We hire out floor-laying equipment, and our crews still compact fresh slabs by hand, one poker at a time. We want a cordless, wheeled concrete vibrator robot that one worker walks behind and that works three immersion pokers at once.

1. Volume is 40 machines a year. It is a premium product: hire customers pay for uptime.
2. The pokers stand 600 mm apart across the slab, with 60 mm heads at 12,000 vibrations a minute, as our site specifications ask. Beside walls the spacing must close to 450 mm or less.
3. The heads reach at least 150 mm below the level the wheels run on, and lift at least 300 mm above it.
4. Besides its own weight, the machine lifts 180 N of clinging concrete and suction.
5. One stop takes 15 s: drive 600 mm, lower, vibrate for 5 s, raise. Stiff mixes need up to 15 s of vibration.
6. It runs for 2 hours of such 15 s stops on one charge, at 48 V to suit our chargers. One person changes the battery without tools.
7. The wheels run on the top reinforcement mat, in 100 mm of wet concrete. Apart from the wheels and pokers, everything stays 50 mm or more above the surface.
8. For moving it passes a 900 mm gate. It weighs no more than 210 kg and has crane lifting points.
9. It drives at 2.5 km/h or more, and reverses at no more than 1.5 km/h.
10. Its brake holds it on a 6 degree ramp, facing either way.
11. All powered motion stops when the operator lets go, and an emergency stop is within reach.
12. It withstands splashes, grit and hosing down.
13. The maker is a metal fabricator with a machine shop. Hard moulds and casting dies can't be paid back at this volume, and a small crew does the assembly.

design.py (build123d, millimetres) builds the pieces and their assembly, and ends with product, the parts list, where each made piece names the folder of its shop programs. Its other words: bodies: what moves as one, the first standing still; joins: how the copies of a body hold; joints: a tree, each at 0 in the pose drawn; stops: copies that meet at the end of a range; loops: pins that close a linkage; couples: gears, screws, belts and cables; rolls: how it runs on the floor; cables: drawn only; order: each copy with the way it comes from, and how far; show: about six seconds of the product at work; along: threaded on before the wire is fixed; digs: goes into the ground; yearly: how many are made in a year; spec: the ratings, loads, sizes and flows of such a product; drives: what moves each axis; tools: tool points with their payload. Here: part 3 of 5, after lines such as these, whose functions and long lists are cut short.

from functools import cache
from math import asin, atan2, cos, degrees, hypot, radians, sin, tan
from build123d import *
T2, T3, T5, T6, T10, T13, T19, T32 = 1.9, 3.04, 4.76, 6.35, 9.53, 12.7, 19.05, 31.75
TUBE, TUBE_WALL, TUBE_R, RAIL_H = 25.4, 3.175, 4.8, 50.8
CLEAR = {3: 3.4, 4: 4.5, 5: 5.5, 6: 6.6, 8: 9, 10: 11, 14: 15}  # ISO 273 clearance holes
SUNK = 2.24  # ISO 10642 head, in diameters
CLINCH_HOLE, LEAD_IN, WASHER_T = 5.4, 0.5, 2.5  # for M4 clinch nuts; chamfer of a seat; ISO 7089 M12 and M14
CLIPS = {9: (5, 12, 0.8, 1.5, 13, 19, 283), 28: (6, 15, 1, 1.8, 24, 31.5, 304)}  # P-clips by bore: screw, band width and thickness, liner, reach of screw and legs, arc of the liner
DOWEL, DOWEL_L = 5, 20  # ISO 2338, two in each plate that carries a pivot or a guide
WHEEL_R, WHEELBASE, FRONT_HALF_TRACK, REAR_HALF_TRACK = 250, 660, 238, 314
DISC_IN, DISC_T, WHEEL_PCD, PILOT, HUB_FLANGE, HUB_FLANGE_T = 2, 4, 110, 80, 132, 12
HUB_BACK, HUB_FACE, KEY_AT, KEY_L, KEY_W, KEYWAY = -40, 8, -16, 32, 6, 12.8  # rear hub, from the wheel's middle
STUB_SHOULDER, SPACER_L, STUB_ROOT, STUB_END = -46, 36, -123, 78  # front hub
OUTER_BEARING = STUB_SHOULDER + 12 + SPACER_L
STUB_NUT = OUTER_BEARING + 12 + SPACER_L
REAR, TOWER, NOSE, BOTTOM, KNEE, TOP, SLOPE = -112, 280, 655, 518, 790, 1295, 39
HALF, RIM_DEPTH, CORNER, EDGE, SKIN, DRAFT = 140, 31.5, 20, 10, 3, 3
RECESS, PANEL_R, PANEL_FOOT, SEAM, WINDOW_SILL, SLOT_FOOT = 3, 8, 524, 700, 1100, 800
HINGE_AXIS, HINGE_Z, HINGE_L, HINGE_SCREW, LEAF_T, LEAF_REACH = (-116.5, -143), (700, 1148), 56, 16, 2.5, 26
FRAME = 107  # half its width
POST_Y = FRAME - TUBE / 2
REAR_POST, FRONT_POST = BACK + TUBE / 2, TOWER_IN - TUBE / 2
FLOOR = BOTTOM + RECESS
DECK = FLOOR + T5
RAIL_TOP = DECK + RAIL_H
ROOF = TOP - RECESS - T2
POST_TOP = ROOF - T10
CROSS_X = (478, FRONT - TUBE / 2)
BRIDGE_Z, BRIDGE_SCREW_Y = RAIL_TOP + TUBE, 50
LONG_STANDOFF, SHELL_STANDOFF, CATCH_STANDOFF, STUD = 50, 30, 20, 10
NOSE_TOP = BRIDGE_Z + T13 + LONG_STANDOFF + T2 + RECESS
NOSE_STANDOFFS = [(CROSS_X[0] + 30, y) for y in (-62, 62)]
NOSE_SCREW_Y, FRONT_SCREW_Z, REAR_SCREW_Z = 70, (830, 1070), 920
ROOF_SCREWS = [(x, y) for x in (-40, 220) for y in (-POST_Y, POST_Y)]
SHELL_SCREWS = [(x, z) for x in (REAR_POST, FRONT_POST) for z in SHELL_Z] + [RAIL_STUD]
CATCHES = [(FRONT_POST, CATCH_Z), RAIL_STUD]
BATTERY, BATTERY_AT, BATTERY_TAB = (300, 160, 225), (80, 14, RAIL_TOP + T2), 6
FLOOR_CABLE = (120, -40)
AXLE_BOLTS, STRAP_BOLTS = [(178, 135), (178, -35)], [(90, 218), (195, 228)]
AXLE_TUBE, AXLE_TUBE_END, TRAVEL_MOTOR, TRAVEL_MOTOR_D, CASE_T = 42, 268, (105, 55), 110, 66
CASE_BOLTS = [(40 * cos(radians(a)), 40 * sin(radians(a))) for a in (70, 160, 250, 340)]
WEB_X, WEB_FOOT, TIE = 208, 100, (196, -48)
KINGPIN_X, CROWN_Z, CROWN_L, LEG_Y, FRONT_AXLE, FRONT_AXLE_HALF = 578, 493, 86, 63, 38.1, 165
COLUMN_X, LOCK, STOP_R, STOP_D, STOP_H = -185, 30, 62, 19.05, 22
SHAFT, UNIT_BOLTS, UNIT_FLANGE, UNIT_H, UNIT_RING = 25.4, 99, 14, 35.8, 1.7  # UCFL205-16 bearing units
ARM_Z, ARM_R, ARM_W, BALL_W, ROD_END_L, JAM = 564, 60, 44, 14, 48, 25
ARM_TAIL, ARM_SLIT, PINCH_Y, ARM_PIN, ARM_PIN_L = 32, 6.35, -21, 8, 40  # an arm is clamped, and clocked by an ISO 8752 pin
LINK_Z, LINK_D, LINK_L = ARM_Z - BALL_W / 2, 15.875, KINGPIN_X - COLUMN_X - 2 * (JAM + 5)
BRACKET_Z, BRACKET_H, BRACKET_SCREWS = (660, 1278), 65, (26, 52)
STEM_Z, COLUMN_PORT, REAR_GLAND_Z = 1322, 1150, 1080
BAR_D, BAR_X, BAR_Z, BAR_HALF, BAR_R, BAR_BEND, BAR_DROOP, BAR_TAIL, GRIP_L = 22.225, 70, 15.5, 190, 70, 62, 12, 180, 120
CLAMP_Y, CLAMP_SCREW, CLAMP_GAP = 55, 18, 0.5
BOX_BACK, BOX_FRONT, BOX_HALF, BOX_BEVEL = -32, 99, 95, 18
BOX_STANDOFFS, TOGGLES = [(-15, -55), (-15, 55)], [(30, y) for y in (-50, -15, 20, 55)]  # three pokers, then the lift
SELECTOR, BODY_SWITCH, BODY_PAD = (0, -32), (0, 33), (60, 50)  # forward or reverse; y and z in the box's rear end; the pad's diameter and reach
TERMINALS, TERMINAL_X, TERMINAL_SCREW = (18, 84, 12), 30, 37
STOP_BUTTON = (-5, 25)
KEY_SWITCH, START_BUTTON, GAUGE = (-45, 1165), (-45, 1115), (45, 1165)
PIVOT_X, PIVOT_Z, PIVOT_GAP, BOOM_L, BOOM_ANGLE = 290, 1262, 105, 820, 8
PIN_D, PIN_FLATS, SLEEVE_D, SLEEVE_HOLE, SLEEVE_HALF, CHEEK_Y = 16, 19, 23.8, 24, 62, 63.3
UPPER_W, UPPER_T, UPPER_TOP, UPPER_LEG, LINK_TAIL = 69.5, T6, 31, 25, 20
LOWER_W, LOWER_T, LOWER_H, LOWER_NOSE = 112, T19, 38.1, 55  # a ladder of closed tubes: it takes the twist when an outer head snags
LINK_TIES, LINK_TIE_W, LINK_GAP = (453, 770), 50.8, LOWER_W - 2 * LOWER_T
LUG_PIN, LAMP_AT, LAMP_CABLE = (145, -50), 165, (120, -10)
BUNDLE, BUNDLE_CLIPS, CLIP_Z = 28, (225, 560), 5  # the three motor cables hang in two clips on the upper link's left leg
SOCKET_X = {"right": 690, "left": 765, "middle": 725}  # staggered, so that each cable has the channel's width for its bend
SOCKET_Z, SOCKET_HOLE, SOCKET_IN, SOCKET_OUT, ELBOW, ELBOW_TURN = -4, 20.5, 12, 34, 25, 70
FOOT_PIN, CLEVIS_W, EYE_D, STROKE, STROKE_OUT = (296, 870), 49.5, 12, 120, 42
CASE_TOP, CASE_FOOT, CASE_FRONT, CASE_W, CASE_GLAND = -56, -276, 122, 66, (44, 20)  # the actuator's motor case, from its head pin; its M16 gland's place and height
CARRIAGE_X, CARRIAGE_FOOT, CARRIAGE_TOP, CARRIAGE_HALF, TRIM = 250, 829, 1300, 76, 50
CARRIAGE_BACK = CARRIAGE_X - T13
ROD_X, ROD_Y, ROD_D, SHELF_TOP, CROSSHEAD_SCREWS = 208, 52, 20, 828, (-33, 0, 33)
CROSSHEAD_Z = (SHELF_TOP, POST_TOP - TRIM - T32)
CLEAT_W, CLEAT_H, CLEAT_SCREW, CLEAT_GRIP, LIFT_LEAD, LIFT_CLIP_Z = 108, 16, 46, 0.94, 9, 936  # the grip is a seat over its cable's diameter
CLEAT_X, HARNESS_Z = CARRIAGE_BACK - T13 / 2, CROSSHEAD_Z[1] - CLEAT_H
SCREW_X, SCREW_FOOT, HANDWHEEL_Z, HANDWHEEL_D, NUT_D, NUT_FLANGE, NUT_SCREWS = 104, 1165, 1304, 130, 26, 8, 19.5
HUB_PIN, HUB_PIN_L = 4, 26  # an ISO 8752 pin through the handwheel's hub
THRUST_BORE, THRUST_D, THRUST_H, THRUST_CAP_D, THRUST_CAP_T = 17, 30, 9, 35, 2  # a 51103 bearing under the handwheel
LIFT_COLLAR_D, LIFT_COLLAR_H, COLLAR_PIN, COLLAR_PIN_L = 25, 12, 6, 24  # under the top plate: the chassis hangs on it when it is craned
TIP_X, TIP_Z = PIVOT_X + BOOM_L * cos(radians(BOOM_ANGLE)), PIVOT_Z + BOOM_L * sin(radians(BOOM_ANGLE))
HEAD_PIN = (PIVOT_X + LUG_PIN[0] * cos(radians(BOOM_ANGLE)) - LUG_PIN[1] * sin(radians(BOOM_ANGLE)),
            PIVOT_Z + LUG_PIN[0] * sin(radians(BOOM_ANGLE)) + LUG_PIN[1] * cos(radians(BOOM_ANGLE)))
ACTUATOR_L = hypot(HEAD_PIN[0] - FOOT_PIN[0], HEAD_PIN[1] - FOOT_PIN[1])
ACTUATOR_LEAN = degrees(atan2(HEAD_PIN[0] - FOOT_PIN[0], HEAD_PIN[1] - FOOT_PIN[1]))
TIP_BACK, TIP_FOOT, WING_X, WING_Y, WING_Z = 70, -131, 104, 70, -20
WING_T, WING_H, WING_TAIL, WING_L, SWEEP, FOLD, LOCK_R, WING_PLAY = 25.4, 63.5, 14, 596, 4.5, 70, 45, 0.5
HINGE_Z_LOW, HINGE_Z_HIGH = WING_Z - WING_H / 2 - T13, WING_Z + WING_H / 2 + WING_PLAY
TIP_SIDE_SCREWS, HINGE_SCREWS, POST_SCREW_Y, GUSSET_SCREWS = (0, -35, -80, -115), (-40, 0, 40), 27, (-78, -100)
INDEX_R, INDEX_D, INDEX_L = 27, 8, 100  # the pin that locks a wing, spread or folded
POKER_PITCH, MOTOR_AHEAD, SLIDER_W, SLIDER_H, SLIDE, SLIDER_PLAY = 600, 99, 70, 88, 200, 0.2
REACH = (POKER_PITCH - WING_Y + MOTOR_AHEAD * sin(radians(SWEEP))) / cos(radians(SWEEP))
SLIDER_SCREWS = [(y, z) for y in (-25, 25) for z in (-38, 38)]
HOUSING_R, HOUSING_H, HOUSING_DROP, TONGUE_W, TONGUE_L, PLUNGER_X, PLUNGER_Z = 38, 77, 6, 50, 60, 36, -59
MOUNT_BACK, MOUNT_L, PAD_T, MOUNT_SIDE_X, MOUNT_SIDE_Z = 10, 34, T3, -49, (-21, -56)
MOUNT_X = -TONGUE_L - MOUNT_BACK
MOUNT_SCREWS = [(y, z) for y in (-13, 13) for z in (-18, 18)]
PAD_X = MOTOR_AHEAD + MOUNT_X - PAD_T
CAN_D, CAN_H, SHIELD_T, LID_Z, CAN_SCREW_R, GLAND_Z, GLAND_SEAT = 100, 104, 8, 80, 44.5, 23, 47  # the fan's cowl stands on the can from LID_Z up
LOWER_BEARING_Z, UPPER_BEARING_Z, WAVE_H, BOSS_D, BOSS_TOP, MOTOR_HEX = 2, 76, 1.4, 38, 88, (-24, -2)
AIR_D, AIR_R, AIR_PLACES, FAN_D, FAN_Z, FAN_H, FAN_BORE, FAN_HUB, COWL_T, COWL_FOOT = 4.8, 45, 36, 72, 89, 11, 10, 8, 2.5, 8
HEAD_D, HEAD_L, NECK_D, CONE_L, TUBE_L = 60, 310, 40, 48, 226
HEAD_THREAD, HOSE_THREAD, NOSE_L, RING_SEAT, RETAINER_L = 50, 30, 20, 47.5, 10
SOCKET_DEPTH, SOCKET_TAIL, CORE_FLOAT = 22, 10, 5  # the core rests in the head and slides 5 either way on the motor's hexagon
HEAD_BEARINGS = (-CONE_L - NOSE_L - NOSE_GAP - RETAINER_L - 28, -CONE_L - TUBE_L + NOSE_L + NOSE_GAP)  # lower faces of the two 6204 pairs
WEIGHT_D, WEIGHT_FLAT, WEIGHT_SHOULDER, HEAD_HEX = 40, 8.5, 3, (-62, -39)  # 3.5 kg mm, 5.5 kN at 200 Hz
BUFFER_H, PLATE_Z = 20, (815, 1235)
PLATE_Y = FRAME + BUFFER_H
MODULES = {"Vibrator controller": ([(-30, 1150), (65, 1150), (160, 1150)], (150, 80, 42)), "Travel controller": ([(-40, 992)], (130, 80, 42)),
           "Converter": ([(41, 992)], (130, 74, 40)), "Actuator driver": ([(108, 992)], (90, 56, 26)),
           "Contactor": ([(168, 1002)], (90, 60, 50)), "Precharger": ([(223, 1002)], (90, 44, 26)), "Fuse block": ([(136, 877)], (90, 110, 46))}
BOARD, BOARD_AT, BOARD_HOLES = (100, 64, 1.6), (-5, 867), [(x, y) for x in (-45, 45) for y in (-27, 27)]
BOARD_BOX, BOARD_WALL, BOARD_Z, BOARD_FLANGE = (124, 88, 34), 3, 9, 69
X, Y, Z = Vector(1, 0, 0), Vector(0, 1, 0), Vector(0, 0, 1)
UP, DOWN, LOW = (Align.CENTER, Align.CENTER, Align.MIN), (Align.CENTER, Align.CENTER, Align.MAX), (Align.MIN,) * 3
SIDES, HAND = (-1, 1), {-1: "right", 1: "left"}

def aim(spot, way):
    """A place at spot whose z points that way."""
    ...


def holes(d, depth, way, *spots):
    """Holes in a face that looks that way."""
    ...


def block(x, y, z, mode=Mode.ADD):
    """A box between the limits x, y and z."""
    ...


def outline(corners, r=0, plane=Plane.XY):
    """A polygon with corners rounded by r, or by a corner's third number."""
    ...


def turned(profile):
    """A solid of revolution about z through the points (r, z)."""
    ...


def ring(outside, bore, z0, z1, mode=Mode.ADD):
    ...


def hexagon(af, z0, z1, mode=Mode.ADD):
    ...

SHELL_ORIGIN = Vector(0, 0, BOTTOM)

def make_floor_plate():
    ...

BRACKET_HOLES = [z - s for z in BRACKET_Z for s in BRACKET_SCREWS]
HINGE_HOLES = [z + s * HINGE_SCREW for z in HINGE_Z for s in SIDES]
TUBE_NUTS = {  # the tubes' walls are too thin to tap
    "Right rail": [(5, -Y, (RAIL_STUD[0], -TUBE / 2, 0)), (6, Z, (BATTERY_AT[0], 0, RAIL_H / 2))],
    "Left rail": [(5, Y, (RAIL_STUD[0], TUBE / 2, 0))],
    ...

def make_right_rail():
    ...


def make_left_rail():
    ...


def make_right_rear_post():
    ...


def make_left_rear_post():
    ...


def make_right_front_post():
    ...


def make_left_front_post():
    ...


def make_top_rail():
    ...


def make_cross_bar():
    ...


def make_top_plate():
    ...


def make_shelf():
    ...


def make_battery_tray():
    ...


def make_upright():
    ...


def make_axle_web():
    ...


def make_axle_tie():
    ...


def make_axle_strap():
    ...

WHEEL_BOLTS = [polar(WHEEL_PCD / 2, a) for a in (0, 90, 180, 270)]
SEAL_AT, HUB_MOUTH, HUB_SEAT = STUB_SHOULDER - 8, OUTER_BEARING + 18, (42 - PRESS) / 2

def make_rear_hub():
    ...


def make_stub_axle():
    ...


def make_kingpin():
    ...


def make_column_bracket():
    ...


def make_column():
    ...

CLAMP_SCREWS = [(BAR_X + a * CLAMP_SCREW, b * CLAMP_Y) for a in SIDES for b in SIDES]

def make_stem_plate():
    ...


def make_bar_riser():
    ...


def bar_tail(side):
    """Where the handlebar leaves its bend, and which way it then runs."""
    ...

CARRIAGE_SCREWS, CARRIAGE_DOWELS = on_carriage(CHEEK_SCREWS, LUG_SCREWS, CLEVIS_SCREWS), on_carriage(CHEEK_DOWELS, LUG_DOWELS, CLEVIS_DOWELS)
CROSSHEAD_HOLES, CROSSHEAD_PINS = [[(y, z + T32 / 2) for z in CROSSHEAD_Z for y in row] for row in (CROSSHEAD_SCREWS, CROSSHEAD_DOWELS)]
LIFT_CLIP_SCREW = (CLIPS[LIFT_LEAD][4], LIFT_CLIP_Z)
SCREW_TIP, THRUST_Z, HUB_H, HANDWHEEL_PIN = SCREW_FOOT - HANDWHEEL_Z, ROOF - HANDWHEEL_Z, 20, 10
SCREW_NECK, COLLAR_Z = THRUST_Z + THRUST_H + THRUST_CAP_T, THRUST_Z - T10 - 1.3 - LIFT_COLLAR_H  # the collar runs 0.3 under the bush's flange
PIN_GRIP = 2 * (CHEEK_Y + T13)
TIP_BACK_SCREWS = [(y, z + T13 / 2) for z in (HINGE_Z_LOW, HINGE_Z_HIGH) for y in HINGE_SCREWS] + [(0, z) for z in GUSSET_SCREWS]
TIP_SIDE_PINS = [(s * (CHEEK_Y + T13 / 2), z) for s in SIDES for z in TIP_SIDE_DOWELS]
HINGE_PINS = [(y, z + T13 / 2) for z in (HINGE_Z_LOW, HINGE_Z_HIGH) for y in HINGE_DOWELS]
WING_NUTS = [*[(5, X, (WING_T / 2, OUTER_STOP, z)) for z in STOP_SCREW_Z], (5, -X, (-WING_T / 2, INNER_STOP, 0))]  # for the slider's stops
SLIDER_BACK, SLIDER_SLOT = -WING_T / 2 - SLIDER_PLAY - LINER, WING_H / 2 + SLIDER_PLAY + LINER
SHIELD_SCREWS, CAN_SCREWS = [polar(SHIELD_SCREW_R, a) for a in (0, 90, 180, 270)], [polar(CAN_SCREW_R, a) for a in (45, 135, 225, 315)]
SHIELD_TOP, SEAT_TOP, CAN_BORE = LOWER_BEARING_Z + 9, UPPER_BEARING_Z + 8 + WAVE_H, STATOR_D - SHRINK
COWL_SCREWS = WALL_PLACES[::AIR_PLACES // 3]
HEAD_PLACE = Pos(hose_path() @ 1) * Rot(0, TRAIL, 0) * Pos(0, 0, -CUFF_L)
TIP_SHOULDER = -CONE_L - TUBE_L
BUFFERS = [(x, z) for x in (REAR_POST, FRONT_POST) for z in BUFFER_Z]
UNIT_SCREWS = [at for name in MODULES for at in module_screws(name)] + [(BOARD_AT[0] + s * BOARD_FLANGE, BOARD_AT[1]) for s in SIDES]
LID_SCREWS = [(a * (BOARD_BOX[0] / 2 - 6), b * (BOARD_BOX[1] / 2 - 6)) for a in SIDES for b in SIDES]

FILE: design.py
def make_battery():
    length, wide, high = BATTERY
    tab = -POST_Y - BATTERY_AT[1]
    with BuildPart() as pack:
        Box(length, wide, high, align=UP)
        fillet(pack.edges().filter_by(Axis.Z), 10)
        fillet(pack.faces().sort_by(Axis.Z)[0].edges(), 3)
        block((-25, 25), (tab - 11, 0), (0, BATTERY_TAB))
        holes(CLEAR[6], BATTERY_TAB, -Z, (0, tab, 0))
        extrude(outline([(-60, 0), (-60, -wide / 2 - 34, 12), (60, -wide / 2 - 34, 12), (60, 0), (48, 0), (48, -wide / 2 - 24, 5), (-48, -wide / 2 - 24, 5), (-48, 0)], plane=Plane.XY.offset(110)), 18, dir=Z)  # handle
        block((-130, -74), (-wide / 2 - 26, 0), (high - 90, high - 10))  # SB175 plug
    return pack.part


def make_toggle():
    with BuildPart() as toggle:
        block((-14.5, 14.5), (-8.75, 8.75), (-28, 0))  # its terminals are potted
        ring(12, 0, 0, 12)
        with Locations((0, 0, 8)):
            Cone(2, 3, 18.5, align=UP)
            with Locations((0, 0, 18.5)):
                Sphere(3)
    return toggle.part


def make_panel_nut(d, af, high):
    with BuildPart() as nut:
        hexagon(af, 0, high)
        ring(d, 0, 0, high, Mode.SUBTRACT)
    return nut.part


def make_panel_unit(collar, depth):
    """The body of a 22 mm panel switch or meter."""
    with BuildPart() as body:
        turned([(0, -depth), (10, -depth), (10, -13), (11, -13), (11, 0), (14.75, 0), (14.75, collar, 1.2), (0, collar)])
    return body.part


def make_stop_head():
    with BuildPart() as head:
        turned([(0, 11), (9, 11), (9, 20), (15, 20, 1.5), (15, 36, 8), (0, 36)])
    return head.part


def make_gland():
    with BuildPart() as gland:
        turned([(7.1, -9), (10, -9), (10, 0), (12, 0), (12, 26, 4), (7.1, 26)])
        hexagon(24.5, 0, 4)
        hexagon(24.5, 8, 19)
        ring(14.2, 0, -9, 26, Mode.SUBTRACT)
    return gland.part


def make_boom_socket():
    """A bulkhead socket with its plug."""
    with BuildPart() as socket:
        turned([(0, -SOCKET_IN), (10, -SOCKET_IN), (10, 0), (11, 0), (11, 6), (13, 6, 1), (13, 20, 1), (10, 20), (9, SOCKET_OUT), (0, SOCKET_OUT)])
        hexagon(24.5, 0, 4)
    return socket.part


def make_top_socket():
    """A bulkhead socket with its angled plug."""
    with BuildPart() as socket:
        turned([(0, -SOCKET_IN), (10, -SOCKET_IN), (10, 0), (11, 0), (11, 6), (13, 6, 1), (13, 14, 1), (11, 14), (11, ELBOW + 12, 2), (0, ELBOW + 12)])
        hexagon(24.5, 0, 4)
        with Locations(aim((0, 0, ELBOW), X)):
            Cylinder(9, SOCKET_OUT, align=UP)
    return socket.part


def make_body_pad():
    r, reach = BODY_PAD[0] / 2, BODY_PAD[1]
    with BuildPart() as pad:
        turned([(0, 11), (9, 11), (9, reach - 20), (r, reach - 14, 1.5), (r, reach - 4, 5), (0, reach)])
    return pad.part


def make_clip_band(bore):
    """A P-clip lies on z = 0, its bundle along y and its screw toward +x."""
    screw, wide, t, liner, reach, end, _ = CLIPS[bore]
    r, bend, leg = bore / 2 + liner + t / 2, 1.5 + t / 2, 1.5 * t + 0.2
    fall = degrees(asin((r + t / 2 - leg - bend) / (r + bend)))
    knee = (r + bend) * cos(radians(fall))
    with BuildPart() as band:
        with BuildLine(Plane.XZ) as path:
            Line((end, t / 2), (0, t / 2))
            CenterArc((0, r + t / 2), r, -90, -270 - fall)
            CenterArc((knee, leg + bend), bend, 180 - fall, 90 + fall)
            Line((knee, leg), (end, leg))
        with BuildSketch(Plane((end, 0, t / 2), x_dir=Y, z_dir=-X)):
            Rectangle(wide, t)
        sweep(path=path.line)
        holes(CLEAR[screw] - 0.2, 2 * t + 0.2, -Z, (reach, 0, 0))
        fillet(band.edges().filter_by(Axis.Z).group_by(Axis.X)[-1], 0.4 * wide)
    return band.part


def make_clip_liner(bore):
    _, wide, t, liner, _, _, arc = CLIPS[bore]
    with BuildPart() as rubber:
        with BuildSketch(Plane.YZ):
            with Locations((0, (t + liner) / 2)):
                Rectangle(wide + 2.4, t + liner)
            with Locations((0, t / 2)):
                Rectangle(wide + 0.1, t + 0.1, mode=Mode.SUBTRACT)
        revolve(axis=Axis((0, 0, bore / 2 + liner + t), Y), revolution_arc=arc)
    return rubber.part


def make_grommet(hole, bore, sheet):
    with BuildPart() as grommet:
        r = hole / 2
        turned([(bore / 2, 2), (r + 2.5, 2), (r + 2.5, 0), (r, 0), (r, -sheet), (r + 1, -sheet), (r, -sheet - 2), (bore / 2, -sheet - 2)])
    return grommet.part


# Standard parts
KEY_AF = {3: 2.5, 4: 3, 5: 4, 6: 5, 8: 6, 10: 8}
NUT = {4: (7, 3.2, 5), 5: (8, 4.7, 6.2), 6: (10, 5.2, 7), 8: (13, 6.8, 9.2), 10: (16, 8.4, 11.4), 12: (18, 10.8, 14.4), 14: (21, 12.8, 17), 16: (24, 14.8, 19.6)}  # across flats, hexagon, in all
BEARINGS = {"6001": (12, 17.1, 28, 8), "6002": (15, 20.4, 32, 9), "6004": (20, 27, 42, 12), "6204": (20, 28.6, 47, 14)}  # bore, inner ring, outside, width
MOTOR_BEARING = "2RS C3, creep-free, with two O-rings in its outer ring"
SEALED = {"6001": (MOTOR_BEARING, 9, 13), "6002": (MOTOR_BEARING, 12, 18), "6004": ("2RS", 28, 41), "6204": ("2RZ C4, with vibrator grease", 42, 64)}  # kind, grams of the two rings


def shank(d, length):
    return [(0, -length), (d / 2 - 0.5, -length), (d / 2, 0.5 - length)]


def make_cap_screw(d, length):
    r = {3: 5.5, 4: 7, 5: 8.5, 6: 10, 8: 13, 10: 16}[d] / 2
    with BuildPart() as screw:
        turned([*shank(d, length), (d / 2, 0), (r, 0), (r, 0.9 * d), (r - 0.1 * d, d), (0, d)])
        hexagon(KEY_AF[d], 0.45 * d, d, Mode.SUBTRACT)
    return screw.part


def make_button_screw(d, length):
    r, high, key = {4: (3.8, 2.2, 2.5), 5: (4.75, 2.75, 3), 6: (5.25, 3.3, 4)}[d]
    with BuildPart() as screw:
        turned([*shank(d, length), (d / 2, 0), (r, 0), (r, 0.15 * high), (0.85 * r, 0.6 * high), (0.5 * r, high), (0, high)])
        hexagon(key, 0.4 * high, high, Mode.SUBTRACT)
    return screw.part


def make_sunk_screw(d, length):
    with BuildPart() as screw:
        turned([*shank(d, length), (d / 2, (1 - SUNK) * d / 2), (SUNK * d / 2, 0), (0, 0)])
        hexagon(KEY_AF[d] - 1, -0.44 * d, 0, Mode.SUBTRACT)
    return screw.part


def make_hex_bolt(d, length):
    with BuildPart() as bolt:
        turned([*shank(d, length), (d / 2, 0), (0, 0)])
        hexagon(NUT[d][0], 0, {8: 5.3, 10: 6.4, 14: 8.8}[d])
    return bolt.part


def make_shoulder_screw(length):
    with BuildPart() as screw:
        turned([*shank(10, length + 16), (5, -length), (EYE_D / 2 - 0.02, -length), (EYE_D / 2 - 0.02, 0), (9, 0), (9, 8), (8, 9), (0, 9)])
        hexagon(6, 4, 9, Mode.SUBTRACT)
    return screw.part


def make_shell_screw():
    """Its shoulder seats on the standoff, so that the plastic carries no preload."""
    with BuildPart() as screw:
        turned([*shank(5, SKIN + 8), (2.5, -SKIN), (3, -SKIN), (3, 0), (5, 0), (5, 2.2), (4.2, 3), (0, 3)])
        hexagon(3, 0.8, 3, Mode.SUBTRACT)
    return screw.part


def make_lock_nut(d):
    af, low, high = NUT[d]
    with BuildPart() as nut:
        hexagon(af, 0, low)
        with Locations((0, 0, low)):
            Cone(0.47 * af, 0.4 * af, high - low, align=UP)
        ring(d, 0, 0, high, Mode.SUBTRACT)
    return nut.part


def make_clinch_nut():
    with BuildPart() as nut:
        turned([(2, -0.9), (CLINCH_HOLE / 2, -0.9), (CLINCH_HOLE / 2, 0), (3.95, 0), (3.95, 2), (2, 2)])
    return nut.part


def make_ring(outside, bore, high):
    with BuildPart() as washer:
        ring(outside, bore, 0, high)
    return washer.part


def make_dowel(d, length):
    with BuildPart() as pin:
        ring(d, 0, 0, length)
        chamfer(pin.edges().filter_by(GeomType.CIRCLE), d / 10)
    return pin.part


def make_spring_pin(d, length):
    """As it sits in its hole."""
    wall, taper = {4: (0.8, 0.75), 6: (1.2, 1.3), 8: (1.5, 1.8)}[d]
    with BuildPart() as pin:
        Cylinder(d / 2, length, align=DOWN)
        chamfer(pin.edges().filter_by(GeomType.CIRCLE), taper, wall / 2)
        Cylinder(d / 2 - wall, length, align=DOWN, mode=Mode.SUBTRACT)
        block((-0.06 * d, 0.06 * d), (-d, 0), (-length, 0), Mode.SUBTRACT)
    return pin.part


def make_shaft_washer():
    with BuildPart() as washer:
        ring(THRUST_D, THRUST_BORE, THRUST_H - 2.8, THRUST_H)
        ring(26, 21, 2.8, THRUST_H - 2.8)  # the row of balls, as one band
    return washer.part


def make_o_ring():
    with BuildPart() as seal:
        Torus(RING_SEAT / 2 + 1, 1)
    return seal.part


def make_inner_ring(size):
    bore, inner, _, wide = BEARINGS[size]
    with BuildPart() as race:
        turned([(inner / 2, 0), (inner / 2, wide), (bore / 2, wide, 0.5), (bore / 2, 0, 0.5)])
        ring(inner + 5, inner, wide / 4, 3 * wide / 4)  # the row of balls, as one band
    return race.part


def make_outer_ring(size):
    _, inner, outside, wide = BEARINGS[size]
    with BuildPart() as race:
        turned([(outside / 2, 0, 0.5), (outside / 2, wide, 0.5), (inner / 2 + 0.05, wide), (inner / 2 + 0.05, 0)])
        ring(inner + 5.1, inner, wide / 4 - 0.03, 3 * wide / 4 + 0.03, Mode.SUBTRACT)
    return race.part


def make_lip_seal(bore, outside):
    b, r = bore / 2 - 0.2, outside / 2 + 0.1  # lip and rim as sold, before they are fitted
    with BuildPart() as seal:
        turned([(b + 0.6, 0), (r, 0), (r, 7), (r - 1.5, 7), (r - 1.5, 1.5), (b + 2.2, 1.5), (b + 2.2, 6), (b, 6), (b, 4.5)])
    return seal.part


def make_bush(bore, outside, length, flange, t):
    with BuildPart() as bush:
        turned([(bore / 2 + 0.03, t), (flange / 2, t), (flange / 2, 0), (outside / 2 + 0.02, 0), (outside / 2 + 0.02, t - length + 0.8), (outside / 2 - 0.3, t - length), (bore / 2 + 0.03, t - length)])
    return bush.part


GRUBS = [Rot(0, 0, a) * aim((SHAFT / 2 + 6, 0, UNIT_H - 5), X) for a in (30, 150)]


def make_unit_housing():
    with BuildPart() as housing:
        extrude(outline([(-91, 0, 15.5), (0, -36.7, 33.9), (91, 0, 15.5), (0, 36.7, 33.9)]), UNIT_FLANGE, dir=Z)
        Cone(33, 31, 27, align=UP)
        holes(33.8, 27, -Z, (0, 0, 0))
        holes(48, 7.5, -Z, (0, 0, 0))
        holes(16, UNIT_FLANGE, -Z, *[(s * UNIT_BOLTS / 2, 0, 0) for s in SIDES])
    return housing.part


def make_unit_ring():
    with BuildPart() as insert:
        turned([(16.85, UNIT_RING), (16.85, UNIT_H), (SHAFT / 2, UNIT_H, 1.2), (SHAFT / 2, UNIT_RING, 1.2)])
        for at in GRUBS:
            with Locations(at):
                Cylinder(3, 8, align=DOWN, mode=Mode.SUBTRACT)
    return insert.part


def make_set_screw(d, length):
    with BuildPart() as screw:
        turned([(0, -length), (d / 3, -length), (d / 2, d / 6 - length), (d / 2, 0), (0, 0)])
        hexagon(d / 2, -2, 0, Mode.SUBTRACT)
    return screw.part


def make_rod_end():
    with BuildPart() as eye:
        Cylinder(14, 10.5)
        revolve(outline([(0, 0), (0, 5), (ROD_END_L - 1, 5), (ROD_END_L, 4), (ROD_END_L, 0)]), Axis.X)
        Sphere(9.55, mode=Mode.SUBTRACT)
    return eye.part


def make_rod_end_ball():
    with BuildPart() as ball:
        Sphere(9.52)
        Box(20, 20, BALL_W, mode=Mode.INTERSECT)
        Cylinder(5, BALL_W, mode=Mode.SUBTRACT)
    return ball.part


def make_standoff(d, length):
    with BuildPart() as standoff:
        hexagon(8, 0, length)
        ring(d, 0, -STUD, 0)
        holes(d, 2 * d + 1, Z, (0, 0, length))
    return standoff.part


def make_buffer():
    with BuildPart() as buffer:
        ring(20, 0, 0, BUFFER_H)
        ring(6, 0, -18, 0)
        holes(6, 7, Z, (0, 0, BUFFER_H))
    return buffer.part


def make_star_knob(size, d, stud):
    with BuildPart() as knob:
        with BuildSketch(Plane.XY.offset(0.34 * size)) as star:
            Circle(size / 2)
            with PolarLocations(0.56 * size, 7):
                Circle(0.15 * size, mode=Mode.SUBTRACT)
            fillet(star.vertices(), 0.06 * size)
        extrude(amount=0.34 * size)
        turned([*shank(d, stud), (d / 2, 0), (0.18 * size, 0), (0.18 * size, 0.34 * size), (0, 0.34 * size)])
    return knob.part


def make_thumb_nut():
    with BuildPart() as nut:
        turned([(5, 0), (9, 0), (9, 18), (16, 22), (16, 36, 5), (0, 36), (0, 20), (5, 20)])
    return nut.part


def make_plunger_body():
    with BuildPart() as body:
        ring(12, 0, -20, 0)
        hexagon(14, 0, 7)
        ring(6.06, 0, -20, 7, Mode.SUBTRACT)
    return body.part


def make_plunger_knob():
    with BuildPart() as knob:
        turned([(0, -26), (2.5, -26), (3, -25.5), (3, 7.3), (8, 7.3), (7.5, 20, 5), (12.5, 25, 2), (12.5, 31, 3), (0, 32)])
    return knob.part


# Where the pieces go
PLACES = {}  # piece: [(body, location), ...]


def place(piece, body, *locations):
    PLACES.setdefault(piece, []).extend((body, p) for p in locations)


def copies(piece, shape):
    return [p * shape for _, p in PLACES[piece]]


def each(piece, *bodies):
    """The names of a piece's copies, or of those on these bodies."""
    return [f"{piece}-{k}" for k, (body, _) in enumerate(PLACES[piece], 1) if not bodies or body in bodies]


def bearing(size, shaft_body, housing_body, *locations):
    place(f"Inner ring {size}", shaft_body, *locations)
    place(f"Outer ring {size}", housing_body, *locations)


def clip(name, bore, body, at):
    """A P-clip whose screw stands at that place, with the washer on its legs; gives the top of the washer."""
    screw, _, t, _, reach, _, _ = CLIPS[bore]
    place(f"{name} clip band", body, at * Pos(-reach, 0, 0))
    place(f"{name} clip liner", body, at * Pos(-reach, 0, 0))
    place(f"{name} clip washer", body, at * Pos(0, 0, 2 * t + 0.2))
    return at * Pos(0, 0, 2 * t + 0.2 + {5: 1, 6: 1.6}[screw])


def bearing_unit(name, shaft_body, at, head, nut):
    """A flange bearing, its bolts' heads at the height head and their nuts at nut."""
    place("Bearing unit housing", "frame", at)
    place("Bearing unit ring", shaft_body, at)
    place("Grub screw", shaft_body, *[at * grub for grub in GRUBS])
    for s in SIDES:
        place("Bearing washer", "frame", at * Pos(s * UNIT_BOLTS / 2, 0, UNIT_FLANGE))
        place(name, "frame", at * aim((s * UNIT_BOLTS / 2, 0, head), Z if head > 0 else -Z))
        place("Bearing nut", "frame", at * aim((s * UNIT_BOLTS / 2, 0, nut), Z if nut > 0 else -Z))


FLIP, QUARTER = Rot(180, 0, 0), Rot(0, 0, 90)
AXLE, UNIT_TOP = Pos(0, 0, WHEEL_R), UNIT_FLANGE + WASHER_T

place("Floor plate", "frame", Pos(0, 0, FLOOR))
for side, hand in HAND.items():
    place(f"{hand.title()} rail", "frame", Pos(0, side * POST_Y, DECK + RAIL_H / 2))
    place(f"{hand.title()} rear post", "frame", Pos(REAR_POST, side * POST_Y, RAIL_TOP))
    place(f"{hand.title()} front post", "frame", Pos(FRONT_POST, side * POST_Y, RAIL_TOP))
    place("Top rail", "frame", Pos(0, side * POST_Y, POST_TOP - TUBE / 2))
    place("Upright", "frame", AXLE * Pos(0, side * (FRAME - T10 / 2), 0))
    place("Axle plate", "frame", AXLE * Pos(0, side * (FRAME + T6 / 2), 0))
    place("Axle bolt", "frame", *[AXLE * aim((x, side * (FRAME + T6), z), side * Y) for x, z in AXLE_BOLTS + STRAP_BOLTS * (side > 0)])
    place("Case bolt", "frame", *[AXLE * aim((x, FRAME + T6 if side > 0 else -FRAME, z), Y) for x, z in CASE_BOLTS])

for tube, nuts in TUBE_NUTS.items():
    for size, face, at in nuts:
        place(f"Rivet nut M{size}", "frame", PLACES[tube][0][1] * aim(at, face))
place("Cross bar", "frame", *[Pos(x, 0, RAIL_TOP + TUBE / 2) for x in CROSS_X])
place("Top plate", "frame", Pos(0, 0, POST_TOP))
place("Shelf", "frame", Pos(ROD_X, 0, SHELF_TOP - T6))
place("Battery tray", "frame", Pos(BATTERY_AT[0], 0, RAIL_TOP))
place("Axle web", "frame", AXLE * Pos(WEB_X, 0, WEB_FOOT))
place("Axle tie", "frame", AXLE * Pos(TIE[0], 0, TIE[1]))
place("Axle strap", "frame", AXLE * Pos(0, -FRAME - T6, 0))
place("Strap bolt", "frame", *[AXLE * aim((x, -FRAME - T6 - T5, z), -Y) for x, z in STRAP_BOLTS])
place("Axle collar", "frame", AXLE * Pos(0, FRAME, 0) * Rot(90, 0, 0))
place("Transaxle case", "frame", AXLE)
place("Transaxle motor", "frame", AXLE * aim((TRAVEL_MOTOR[0], -FRAME - T6, TRAVEL_MOTOR[1]), Y))

WHEELS = {f"{end} {hand} wheel": AXLE * Pos(x, side * half, 0) * Rot(-90 * side, 0, 0)
          for end, x, half in (("rear", 0, REAR_HALF_TRACK), ("front", WHEELBASE, FRONT_HALF_TRACK)) for side, hand in HAND.items()}
for wheel, at in WHEELS.items():
    place("Tyre", wheel, at)
    place("Rim", wheel, at)
    place("Wheel bolt", wheel, *[at * Pos(x, y, DISC_IN + DISC_T) for x, y in WHEEL_BOLTS])
    if wheel.startswith("rear"):
        place("Transaxle shaft", wheel, at)
        place("Key", wheel, at * Location(Plane((6.5, 0, KEY_AT), x_dir=Z, z_dir=X)))
        place("Rear hub", wheel, at)
        place("Hub washer", wheel, at * Pos(0, 0, HUB_FACE))
        place("Hub bolt", wheel, at * Pos(0, 0, HUB_FACE + 4))
    else:
        place("Front hub", wheel, at)
        place("Hub seal", wheel, at * Pos(0, 0, SEAL_AT))
        bearing("6004", "fork", wheel, at * Pos(0, 0, STUB_SHOULDER), at * Pos(0, 0, OUTER_BEARING))
        place("Stub axle", "fork", at)
        place("Hub spacer", "fork", at * Pos(0, 0, STUB_SHOULDER + 12), at * Pos(0, 0, OUTER_BEARING + 12))
        place("Stub washer", "fork", at * Pos(0, 0, STUB_NUT))
        place("Stub nut", "fork", at * Pos(0, 0, STUB_NUT + 3))

place("Fork crown", "fork", Pos(KINGPIN_X, 0, CROWN_Z))
place("Kingpin", "fork", Pos(KINGPIN_X, 0, CROWN_Z))
place("Stop post", "fork", Pos(KINGPIN_X, -STOP_R, CROWN_Z + T13))
place("Fork leg", "fork", *[AXLE * Pos(WHEELBASE, s * (LEG_Y + T10 / 2), 0) for s in SIDES])
place("Front axle", "fork", AXLE * Pos(WHEELBASE, 0, 0) * Rot(-90, 0, 0))
place("Bridge", "frame", Pos(KINGPIN_X, 0, BRIDGE_Z))
place("Bridge screw", "frame", *[Pos(x, s * BRIDGE_SCREW_Y, BRIDGE_Z + T13) for x in CROSS_X for s in SIDES])
bearing_unit("Bearing bolt", "fork", Pos(KINGPIN_X, 0, DECK), -T5, UNIT_TOP)
bearing_unit("Bridge bolt", "fork", Pos(KINGPIN_X, 0, BRIDGE_Z + T13) * QUARTER, -T13, UNIT_TOP)
bearing_unit("Bearing bolt", "handlebar", Pos(COLUMN_X, 0, BRACKET_Z[0]) * QUARTER, -T6, UNIT_TOP)
bearing_unit("Bearing bolt", "handlebar", Pos(COLUMN_X, 0, BRACKET_Z[1]) * QUARTER, UNIT_TOP, -T6)
place("Column bracket", "frame", *[Pos(COLUMN_X, 0, z) for z in BRACKET_Z])
place("Bracket screw", "frame", *[aim((REAR + RECESS - T6, s * POST_Y, z), -X) for z in BRACKET_HOLES for s in SIDES])
for body, x, way in (("fork", KINGPIN_X, -1), ("handlebar", COLUMN_X, 1)):
    place("Steering arm", body, Pos(x, 0, ARM_Z))
    place("Cross bolt", body, aim((x - ARM_W / 2, PINCH_Y, ARM_Z + T19 / 2), -X))
    place("Cross nut", body, aim((x + ARM_W / 2, PINCH_Y, ARM_Z + T19 / 2), X))
    place("Arm pin", body, Pos(x - ARM_PIN_L / 2, 0, ARM_Z + T19 / 2) * Rot(0, -90, 0))
    place("Rod end ball", body, Pos(x, ARM_R, LINK_Z))
    place("Link bolt", body, Pos(x, ARM_R, ARM_Z + T19))
    place("Link nut", body, aim((x, ARM_R, ARM_Z - BALL_W), -Z))
    place("Rod end", "drag link", Pos(x, ARM_R, LINK_Z) * Rot(0, 0, 90 - 90 * way))
    place("Jam nut", "drag link", aim((x + way * JAM, ARM_R, LINK_Z), way * X))
place("Drag link", "drag link", aim((COLUMN_X + JAM + 5, ARM_R, LINK_Z), X))

STEM = Pos(COLUMN_X, 0, STEM_Z)
BAR = STEM * Pos(BAR_X, 0, BAR_Z)
place("Column", "handlebar", Pos(COLUMN_X, 0, ARM_Z))
place("Column grommet", "handlebar", Pos(COLUMN_X, 0, COLUMN_PORT))
place("Column plug", "handlebar", Pos(COLUMN_X, 0, ARM_Z))
place("Stem plate", "handlebar", STEM)
place("Handlebar", "handlebar", BAR)
place("Bar riser", "handlebar", *[BAR * Pos(0, s * CLAMP_Y, 0) for s in SIDES])
place("Bar clamp", "handlebar", *[BAR * Pos(0, s * CLAMP_Y, 0) * FLIP for s in SIDES])
place("Terminal strip", "handlebar", STEM * Pos(TERMINAL_X, 0, 0))
place("Strip screw", "handlebar", *[STEM * Pos(TERMINAL_X, s * TERMINAL_SCREW, 3) for s in SIDES])
place("Clamp screw", "handlebar", *[STEM * Pos(x, y, 2 * BAR_Z) for x, y in CLAMP_SCREWS])
for side, grip in ((-1, "Throttle grip"), (1, "Grip")):
    start, way = bar_tail(side)
    place("Lever", "handlebar", BAR * Location(Plane(start + way * 10, x_dir=Z.cross(way) * -side - Z * 0.3 + way * (way.Z * 0.3), z_dir=way)))
    place(grip, "handlebar", BAR * aim(start + way * (BAR_TAIL - GRIP_L), way))
place("Box hood", "handlebar", STEM)
place("Box back", "handlebar", STEM * Pos(BOX_BACK, 0, 0))
place("Box end", "handlebar", STEM * Pos(BOX_FRONT - T2, 0, 0))
for piece in ("Body switch", "Body pad"):
    place(piece, "handlebar", STEM * aim((BOX_BACK, *BODY_SWITCH), -X))
place("Panel nut", "handlebar", STEM * aim((BOX_BACK + T2, *BODY_SWITCH), X))
place("Long standoff", "handlebar", *[STEM * Pos(x, y, 0) for x, y in BOX_STANDOFFS])
place("Hood screw", "handlebar", *[STEM * Pos(x, y, LONG_STANDOFF + T2) for x, y in BOX_STANDOFFS])
place("Toggle", "handlebar", *[STEM * Pos(x, y, LONG_STANDOFF) for x, y in TOGGLES[:3]])
place("Lift toggle", "handlebar", STEM * Pos(*TOGGLES[3], LONG_STANDOFF))
place("Reverse selector", "handlebar", STEM * Pos(*SELECTOR, LONG_STANDOFF))
place("Toggle nut", "handlebar", *[STEM * Pos(x, y, LONG_STANDOFF + T2) for x, y in (*TOGGLES, SELECTOR)])

SHELL = Pos(SHELL_ORIGIN)
for piece in ("Rear panel", "Front panel", "Nose panel", "Side shell"):
    place(piece, "frame", SHELL)
place("Long standoff", "frame", *[Pos(x, y, BRIDGE_Z + T13) for x, y in NOSE_STANDOFFS])
place("Rear screw", "frame", *[Pos(x, y, TOP - RECESS) for x, y in ROOF_SCREWS], *[aim((REAR + RECESS, s * POST_Y, REAR_SCREW_Z), -X) for s in SIDES])
place("Front screw", "frame", *[aim((TOWER - RECESS, s * POST_Y, z), X) for z in FRONT_SCREW_Z for s in SIDES], *[Pos(x, y, NOSE_TOP - RECESS) for x, y in NOSE_STANDOFFS],
      *[aim((NOSE - RECESS, s * NOSE_SCREW_Y, RAIL_TOP + TUBE / 2), X) for s in SIDES])
place("Shell standoff", "frame", *[aim((x, FRAME, z), Y) for x, z in SHELL_SCREWS])
place("Shell screw", "frame", *[aim((x, HALF, z), Y) for x, z in SHELL_SCREWS])
place("Door", "door", SHELL)
place("Frame leaf", "frame", *[Pos(*HINGE_AXIS, z) for z in HINGE_Z])
place("Door leaf", "door", *[Pos(*HINGE_AXIS, z) for z in HINGE_Z])
place("Hinge screw", "frame", *[aim((HINGE_AXIS[0] + 1.5, -POST_Y, z), -X) for z in HINGE_HOLES])
place("Door screw", "door", *[aim((HINGE_AXIS[0] + LEAF_REACH, -HALF - LEAF_T, z), -Y) for z in HINGE_HOLES])
place("Door washer", "door", *[aim((HINGE_AXIS[0] + LEAF_REACH, SKIN - HALF, z), Y) for z in HINGE_HOLES])
place("Door nut", "door", *[aim((HINGE_AXIS[0] + LEAF_REACH, SKIN - HALF + 0.8, z), Y) for z in HINGE_HOLES])
place("Catch standoff", "frame", *[aim((x, -FRAME, z), -Y) for x, z in CATCHES])
place("Magnet", "frame", *[aim((x, -FRAME - CATCH_STANDOFF, z), -Y) for x, z in CATCHES])
place("Strike", "door", *[aim((x, SKIN - HALF, z), Y) for x, z in CATCHES])

place("Buffer", "frame", *[aim((x, FRAME, z), Y) for x, z in BUFFERS])
place("Electronics plate", "frame", Pos(0, PLATE_Y, PLATE_Z[0]))
place("Buffer screw", "frame", *[aim((x, PLATE_Y + T3, z), Y) for x, z in BUFFERS])
for module, (spots, _) in MODULES.items():
    place(module, "frame", *[Pos(x, PLATE_Y, z) * Rot(90, 0, 0) for x, z in spots])
place("Module screw", "frame", *[aim((x, PLATE_Y - 3, z), -Y) for x, z in UNIT_SCREWS])
place("Clinch nut", "frame", *[aim((x, PLATE_Y + T3, z), Y) for x, z in UNIT_SCREWS])
BOARD_SEAT = Pos(BOARD_AT[0], PLATE_Y, BOARD_AT[1]) * Rot(90, 0, 0)
place("Board box", "frame", BOARD_SEAT)
place("Logic board", "frame", BOARD_SEAT * Pos(0, 0, BOARD_Z))
place("Board screw", "frame", *[BOARD_SEAT * Pos(x, y, BOARD_Z + BOARD[2]) for x, y in BOARD_HOLES])
place("Board lid", "frame", BOARD_SEAT * Pos(0, 0, BOARD_BOX[2]))
place("Lid screw", "frame", *[BOARD_SEAT * Pos(x, y, BOARD_BOX[2] + BOARD_WALL) for x, y in LID_SCREWS])
place("Battery", "frame", Pos(BATTERY_AT))
place("Battery knob", "frame", Pos(BATTERY_AT[0], -POST_Y, BATTERY_AT[2] + BATTERY_TAB))
place("Stop head", "frame", Pos(*STOP_BUTTON, TOP - RECESS))
ON_REAR_PANEL = {"Key switch": KEY_SWITCH, "Start button": START_BUTTON, "Battery gauge": GAUGE}
for piece, at in (("Stop button", Pos(*STOP_BUTTON, TOP - RECESS)), *[(name, aim((REAR + RECESS, y, z), -X)) for name, (y, z) in ON_REAR_PANEL.items()]):
    place(piece, "frame", at)
    place("Panel nut", "frame", at * Pos(0, 0, -T2) * FLIP)
place("Panel grommet", "frame", aim((REAR + RECESS, 0, REAR_GLAND_Z), -X))
place("Floor grommet", "frame", Pos(*FLOOR_CABLE, DECK))

place("Guide rod", "frame", *[Pos(ROD_X, s * ROD_Y, SHELF_TOP) for s in SIDES])
place("Rod foot screw", "frame", *[aim((ROD_X, s * ROD_Y, SHELF_TOP - T6), -Z) for s in SIDES])
place("Screw bush", "frame", aim((SCREW_X, 0, POST_TOP), -Z))
place("Thrust housing washer", "frame", Pos(SCREW_X, 0, ROOF))
place("Carriage plate", "carriage", Pos(CARRIAGE_BACK, 0, CARRIAGE_FOOT))
place("Lower crosshead", "carriage", Pos(ROD_X, 0, CROSSHEAD_Z[0]))
place("Upper crosshead", "carriage", Pos(ROD_X, 0, CROSSHEAD_Z[1]))
place("Guide bush", "carriage", *[aim((ROD_X, s * ROD_Y, z), way) for z, way in ((CROSSHEAD_Z[0] + T32, Z), (CROSSHEAD_Z[1], -Z)) for s in SIDES])
place("Crosshead screw", "carriage", *[aim((CARRIAGE_X, y, z), X) for y, z in CROSSHEAD_HOLES])
place("Carriage screw", "carriage", *[aim((CARRIAGE_BACK, y, z), -X) for y, z in CARRIAGE_SCREWS])
place("Dowel", "carriage", *[aim((x - DOWEL_L / 2, y, z), X) for x, pins in ((CARRIAGE_X, CARRIAGE_DOWELS), (CARRIAGE_BACK, CROSSHEAD_PINS)) for y, z in pins])
place("Cheek", "carriage", *[Pos(PIVOT_X, s * (CHEEK_Y + T13 / 2), PIVOT_Z) for s in SIDES])
place("Pivot lug", "carriage", *[Pos(PIVOT_X, s * (CHEEK_Y + T13 / 2), PIVOT_Z - PIVOT_GAP) for s in SIDES])
place("Clevis plate", "carriage", *[Pos(FOOT_PIN[0], s * (CLEVIS_W - T13) / 2, FOOT_PIN[1]) for s in SIDES])
place("Cable cleat", "carriage", *[Pos(CLEAT_X, 0, HARNESS_Z) * Rot(0, turn, 0) for turn in (0, 180)])
place("Cleat plate", "carriage", Pos(CLEAT_X, 0, HARNESS_Z - CLEAT_H))
place("Cleat screw", "carriage", *[aim((CLEAT_X, s * CLEAT_SCREW, HARNESS_Z - CLEAT_H - T3), -Z) for s in SIDES])
place("Lift clip screw", "carriage", clip("Lift", LIFT_LEAD, "carriage", Location(Plane((CARRIAGE_X, *LIFT_CLIP_SCREW), x_dir=Y, z_dir=X))))
place("Lift clip nut", "carriage", aim((CARRIAGE_BACK, *LIFT_CLIP_SCREW), -X))
place("Depth nut", "carriage", Pos(SCREW_X, 0, CROSSHEAD_Z[1]))
place("Nut screw", "carriage", *[aim((SCREW_X + s * NUT_SCREWS, 0, CROSSHEAD_Z[1] - NUT_FLANGE), -Z) for s in SIDES])
HANDWHEEL = Pos(SCREW_X, 0, HANDWHEEL_Z)
place("Depth screw", "handwheel", HANDWHEEL * Rot(0, 0, 125))
place("Handwheel", "handwheel", HANDWHEEL * Rot(0, 0, 35))
place("Handwheel pin", "handwheel", HANDWHEEL * Rot(0, 0, 35) * aim((0, HUB_PIN_L / 2, HANDWHEEL_PIN), Y))
place("Thrust shaft washer", "handwheel", HANDWHEEL * Pos(0, 0, THRUST_Z))
place("Thrust cap", "handwheel", HANDWHEEL * Pos(0, 0, THRUST_Z))
place("Lift collar", "handwheel", HANDWHEEL * Rot(0, 0, 125) * Pos(0, 0, COLLAR_Z))
place("Collar pin", "handwheel", HANDWHEEL * Rot(0, 0, 125) * Pos(-COLLAR_PIN_L / 2, 0, COLLAR_Z + LIFT_COLLAR_H / 2) * Rot(0, -90, 0) * QUARTER)

TIP = Pos(TIP_X, 0, TIP_Z)
UPPER, LOWER = [Pos(PIVOT_X, 0, z) * Rot(0, -BOOM_ANGLE, 0) for z in (PIVOT_Z, PIVOT_Z - PIVOT_GAP)]
place("Upper link", "upper link", UPPER)
for side in SIDES:
    at = LOWER * Pos(0, side * (LOWER_W - LOWER_T) / 2, 0)
    place("Lower link", "lower link", at)
    place("Link plug", "lower link", at * Pos(-LINK_TAIL, 0, 0) * QUARTER, at * Pos(BOOM_L + LOWER_NOSE, 0, 0) * Rot(0, 0, -90))
place("Link tie", "lower link", *[LOWER * Pos(x, 0, (TUBE - LOWER_H) / 2) for x in LINK_TIES])
for link, at in (("upper link", UPPER), ("lower link", LOWER)):
    for holder, x in (("carriage", 0), ("tip", BOOM_L)):
        place("Pivot sleeve", link, at * aim((x, 0, 0), Y))
        place("Pivot bush", link, *[at * aim((x, s * SLEEVE_HALF, 0), s * Y) for s in SIDES])
        place("Boom pin", holder, at * aim((x, -PIN_GRIP / 2, 0), -Y))
        place("Pin washer", holder, at * aim((x, PIN_GRIP / 2, 0), Y))
        place("Pin nut", holder, at * aim((x, PIN_GRIP / 2 + WASHER_T, 0), Y))
place("Link lug", "upper link", *[UPPER * Pos(LUG_PIN[0], s * (UPPER_W - UPPER_T) / 2, LUG_PIN[1]) for s in SIDES])
place("Lamp", "upper link", UPPER * Pos(LAMP_AT, 0, UPPER_TOP))
place("Lamp nut", "upper link", UPPER * aim((LAMP_AT, 0, UPPER_TOP - UPPER_T), -Z))
place("Lamp grommet", "upper link", UPPER * Pos(*LAMP_CABLE, UPPER_TOP))
place("Lamp lens", "upper link", UPPER * aim((LAMP_AT + 17, 0, UPPER_TOP + 55), X))
for x in BUNDLE_CLIPS:
    place("Boom clip screw", "upper link", UPPER * aim((x, UPPER_W / 2, CLIP_Z), Y))
    place("Boom clip nut", "upper link", clip("Boom", BUNDLE, "upper link", UPPER * Location(Plane((x, UPPER_W / 2 - UPPER_T, CLIP_Z), x_dir=Z, z_dir=-Y))))
SOCKETS = {**{hand: UPPER * aim((SOCKET_X[hand], side * UPPER_W / 2, SOCKET_Z), side * Y) for side, hand in HAND.items()},
           "middle": UPPER * Pos(SOCKET_X["middle"], 0, UPPER_TOP) * Rot(0, 0, ELBOW_TURN)}
for poker, at in SOCKETS.items():
    place("Top socket" if poker == "middle" else "Boom socket", "upper link", at)
    place("Socket nut", "upper link", at * Pos(0, 0, -UPPER_T) * FLIP)
ACTUATOR = Pos(HEAD_PIN[0], 0, HEAD_PIN[1]) * Rot(0, ACTUATOR_LEAN, 0)
place("Actuator housing", "actuator", ACTUATOR)
place("Actuator motor", "actuator", ACTUATOR)
place("Actuator gland", "actuator", ACTUATOR * aim((CASE_GLAND[0], 0, CASE_FOOT), -Z))
place("Actuator rod", "rod", ACTUATOR * Pos(0, 0, -ACTUATOR_L))
place("Head pin", "upper link", aim((HEAD_PIN[0], -UPPER_W / 2, HEAD_PIN[1]), -Y))
place("Pivot nut", "upper link", aim((HEAD_PIN[0], 70 - UPPER_W / 2, HEAD_PIN[1]), Y))
place("Foot pin", "carriage", aim((FOOT_PIN[0], -CLEVIS_W / 2, FOOT_PIN[1]), -Y))
place("Thumb nut", "carriage", aim((FOOT_PIN[0], 50 - CLEVIS_W / 2, FOOT_PIN[1]), Y))

place("Tip side", "tip", *[TIP * Pos(0, s * (CHEEK_Y + T13 / 2), 0) for s in SIDES])
place("Tip back", "tip", TIP * Pos(TIP_BACK, 0, 0))
place("Tip side screw", "tip", *[TIP * aim((TIP_BACK + T13, s * (CHEEK_Y + T13 / 2), z), X) for s in SIDES for z in TIP_SIDE_SCREWS])
place("Hinge plate", "tip", *[TIP * Pos(WING_X, 0, z) for z in (HINGE_Z_LOW, HINGE_Z_HIGH)])
place("Dowel", "tip", *[TIP * aim((x - DOWEL_L / 2, y, z), X) for x, pins in ((TIP_BACK, TIP_SIDE_PINS), (TIP_BACK + T13, HINGE_PINS)) for y, z in pins])
place("Gusset", "tip", TIP * Pos(TIP_BACK + T13, 0, 0))
place("Tip back screw", "tip", *[TIP * aim((TIP_BACK, y, z), -X) for y, z in TIP_BACK_SCREWS])
place("Centre post", "tip", TIP * Pos(WING_X + PAD_X, 0, WING_Z - WING_H / 2))
place("Post screw", "tip", *[TIP * aim((WING_X + PAD_X - T13 / 2, s * POST_SCREW_Y, z), way) for z, way in ((HINGE_Z_LOW, -Z), (HINGE_Z_HIGH + T13, Z)) for s in SIDES])
CARRIERS = {"middle": ("tip", TIP * Pos(WING_X, 0, WING_Z), 90)}  # each poker's body, its seat and where its gland looks
WINGS = {}
for side, hand in HAND.items():
    wing, slider = f"{hand} wing", f"{hand} slider"
    at = WINGS[hand] = TIP * Pos(WING_X, side * WING_Y, WING_Z) * Rot(0, 0, -side * SWEEP)
    along = at * Rot(90 - 90 * side, 0, 0)
    place("Wing", wing, along)
    place("Wing insert", wing, at * Rot(0, 0, 90 - 90 * side))
    place("Wing cap", wing, along * Pos(0, WING_L, 0))
    for piece in ("Rivet nut M5", "Stop screw"):
        place(piece, wing, *[along * aim(seat, face) for _, face, seat in WING_NUTS])
    place("Wing washer", wing, at * aim((0, side * LOCK_R, HINGE_Z_LOW - WING_Z), -Z))
    place("Wing knob", wing, at * aim((0, side * LOCK_R, HINGE_Z_LOW - WING_Z - 2), -Z))
    place("Wing pin", "tip", at * aim((0, 0, HINGE_Z_LOW - WING_Z), -Z))
    place("Pivot nut", "tip", at * Pos(0, 0, HINGE_Z_LOW - WING_Z + 90))
    place("Lock pin", f"{hand} lock pin", at * Pos(0, side * INDEX_R, HINGE_Z_HIGH + T13 - WING_Z))
    seat = at * Pos(0, side * REACH, 0)
    place("Slider", slider, seat)
    place("Slider back", slider, seat * Pos(SLIDER_BACK, 0, 0))
    place("Slot liner", slider, seat)
    place("Back liner", slider, seat * Pos(SLIDER_BACK, 0, 0))
    place("Slider screw", slider, *[seat * aim((SLIDER_BACK - T6, y, z), -X) for y, z in SLIDER_SCREWS])
    place("Slider knob", slider, seat * Pos(0, 0, WING_H / 2 + 16))
    CARRIERS[hand] = (slider, seat, 90 + 90 * side)

MOTORS, HEADS = {}, {}
for poker, (body, seat, gland) in CARRIERS.items():
    spindle, eccentric = f"{poker} spindle", f"{poker} eccentric"
    at = MOTORS[poker] = seat * Pos(MOTOR_AHEAD, 0, HOUSING_H / 2 - HOUSING_DROP)
    mount = at * Pos(MOUNT_X, 0, -HOUSING_H / 2)
    place("Mount pad", body, mount)
    place("Motor mount", body, mount)
    place("Mount screw", body, *[mount * aim((MOUNT_BACK, y, z), X) for y, z in MOUNT_SCREWS])
    place("Housing screw", body, *[at * aim((MOUNT_SIDE_X, s * SLIDER_W / 2, z), s * Y) for s in SIDES for z in MOUNT_SIDE_Z])
    for piece in ("Coupling housing", "End shield", "Ferrule", "Hose"):
        place(piece, body, at)
    place("Shield screw", body, *[at * Pos(x, y, SHIELD_TOP) for x, y in SHIELD_SCREWS])
    for piece in ("Motor can", "Stator", "Fan cowl"):
        place(piece, body, at * Rot(0, 0, gland))
    place("Cowl screw", body, *[at * Rot(0, 0, gland) * Pos(x, y, LID_Z + COWL_FOOT) for x, y in COWL_SCREWS])
    place("Wave washer", body, at * Pos(0, 0, SEAT_TOP - WAVE_H))
    place("Gland", body, at * Rot(0, 0, gland) * aim((0, GLAND_SEAT, GLAND_Z), Y))
    place("Can screw", body, *[at * aim((x, y, 0), -Z) for x, y in CAN_SCREWS])
    place("Plunger body", body, at * aim((PLUNGER_X, 0, PLUNGER_Z), X))
    place("Plunger knob", body, at * aim((PLUNGER_X, 0, PLUNGER_Z), X))
    bearing("6002", spindle, body, at * Pos(0, 0, LOWER_BEARING_Z))
    bearing("6001", spindle, body, at * Pos(0, 0, UPPER_BEARING_Z))
    place("Motor shaft", spindle, at)
    place("Rotor", spindle, at)
    place("Fan", spindle, at * Pos(0, 0, FAN_Z))
    place("Core socket", spindle, at * Pos(0, 0, MOTOR_HEX[0] - CORE_FLOAT))
    head = HEADS[poker] = at * HEAD_PLACE
    for piece in ("Cuff", "Head cone", "Head tube", "Head tip"):
        place(piece, body, head)
    place("O-ring", body, head * Pos(0, 0, -CONE_L - 1.5), head * Pos(0, 0, TIP_SHOULDER + 1.5))
    place("Seal retainer", body, head * Pos(0, 0, HEAD_BEARINGS[0] + 28))
    place("Head seal", body, head * Pos(0, 0, HEAD_BEARINGS[0] + 35.5) * FLIP)
    bearing("6204", eccentric, body, *[head * Pos(0, 0, z + k) for z in HEAD_BEARINGS for k in (0, 14)])
    place("Eccentric", eccentric, head)
    place("Core socket", eccentric, head * Pos(0, 0, HEAD_HEX[1]) * FLIP)

if __name__ == "__main__":
    assembly = Compound(children=[
        *copies("Floor plate", make_floor_plate()),  # Floor plate
        *copies("Right rail", make_right_rail()),  # Right rail
        *copies("Left rail", make_left_rail()),  # Left rail
        *copies("Right rear post", make_right_rear_post()),  # Right rear post
        *copies("Left rear post", make_left_rear_post()),  # Left rear post
        *copies("Right front post", make_right_front_post()),  # Right front post
        *copies("Left front post", make_left_front_post()),  # Left front post
        *copies("Top rail", make_top_rail()),  # Top rail
        *copies("Cross bar", make_cross_bar()),  # Cross bar
        *copies("Top plate", make_top_plate()),  # Top plate
        *copies("Shelf", make_shelf()),  # Shelf
        *copies("Battery tray", make_battery_tray()),  # Battery tray
        *copies("Upright", make_upright()),  # Upright
        *copies("Axle web", make_axle_web()),  # Axle web
        *copies("Axle tie", make_axle_tie()),  # Axle tie
        *copies("Axle strap", make_axle_strap()),  # Axle strap
        *copies("Column bracket", make_column_bracket()),  # Column bracket
        *copies("Stem plate", make_stem_plate()),  # Stem plate
        *copies("Bar riser", make_bar_riser()),  # Bar riser
        *copies("Rear hub", make_rear_hub()),  # Rear hub
        *copies("Column", make_column()),  # Column
        *copies("Stub axle", make_stub_axle()),  # Stub axle
        *copies("Kingpin", make_kingpin()),  # Kingpin
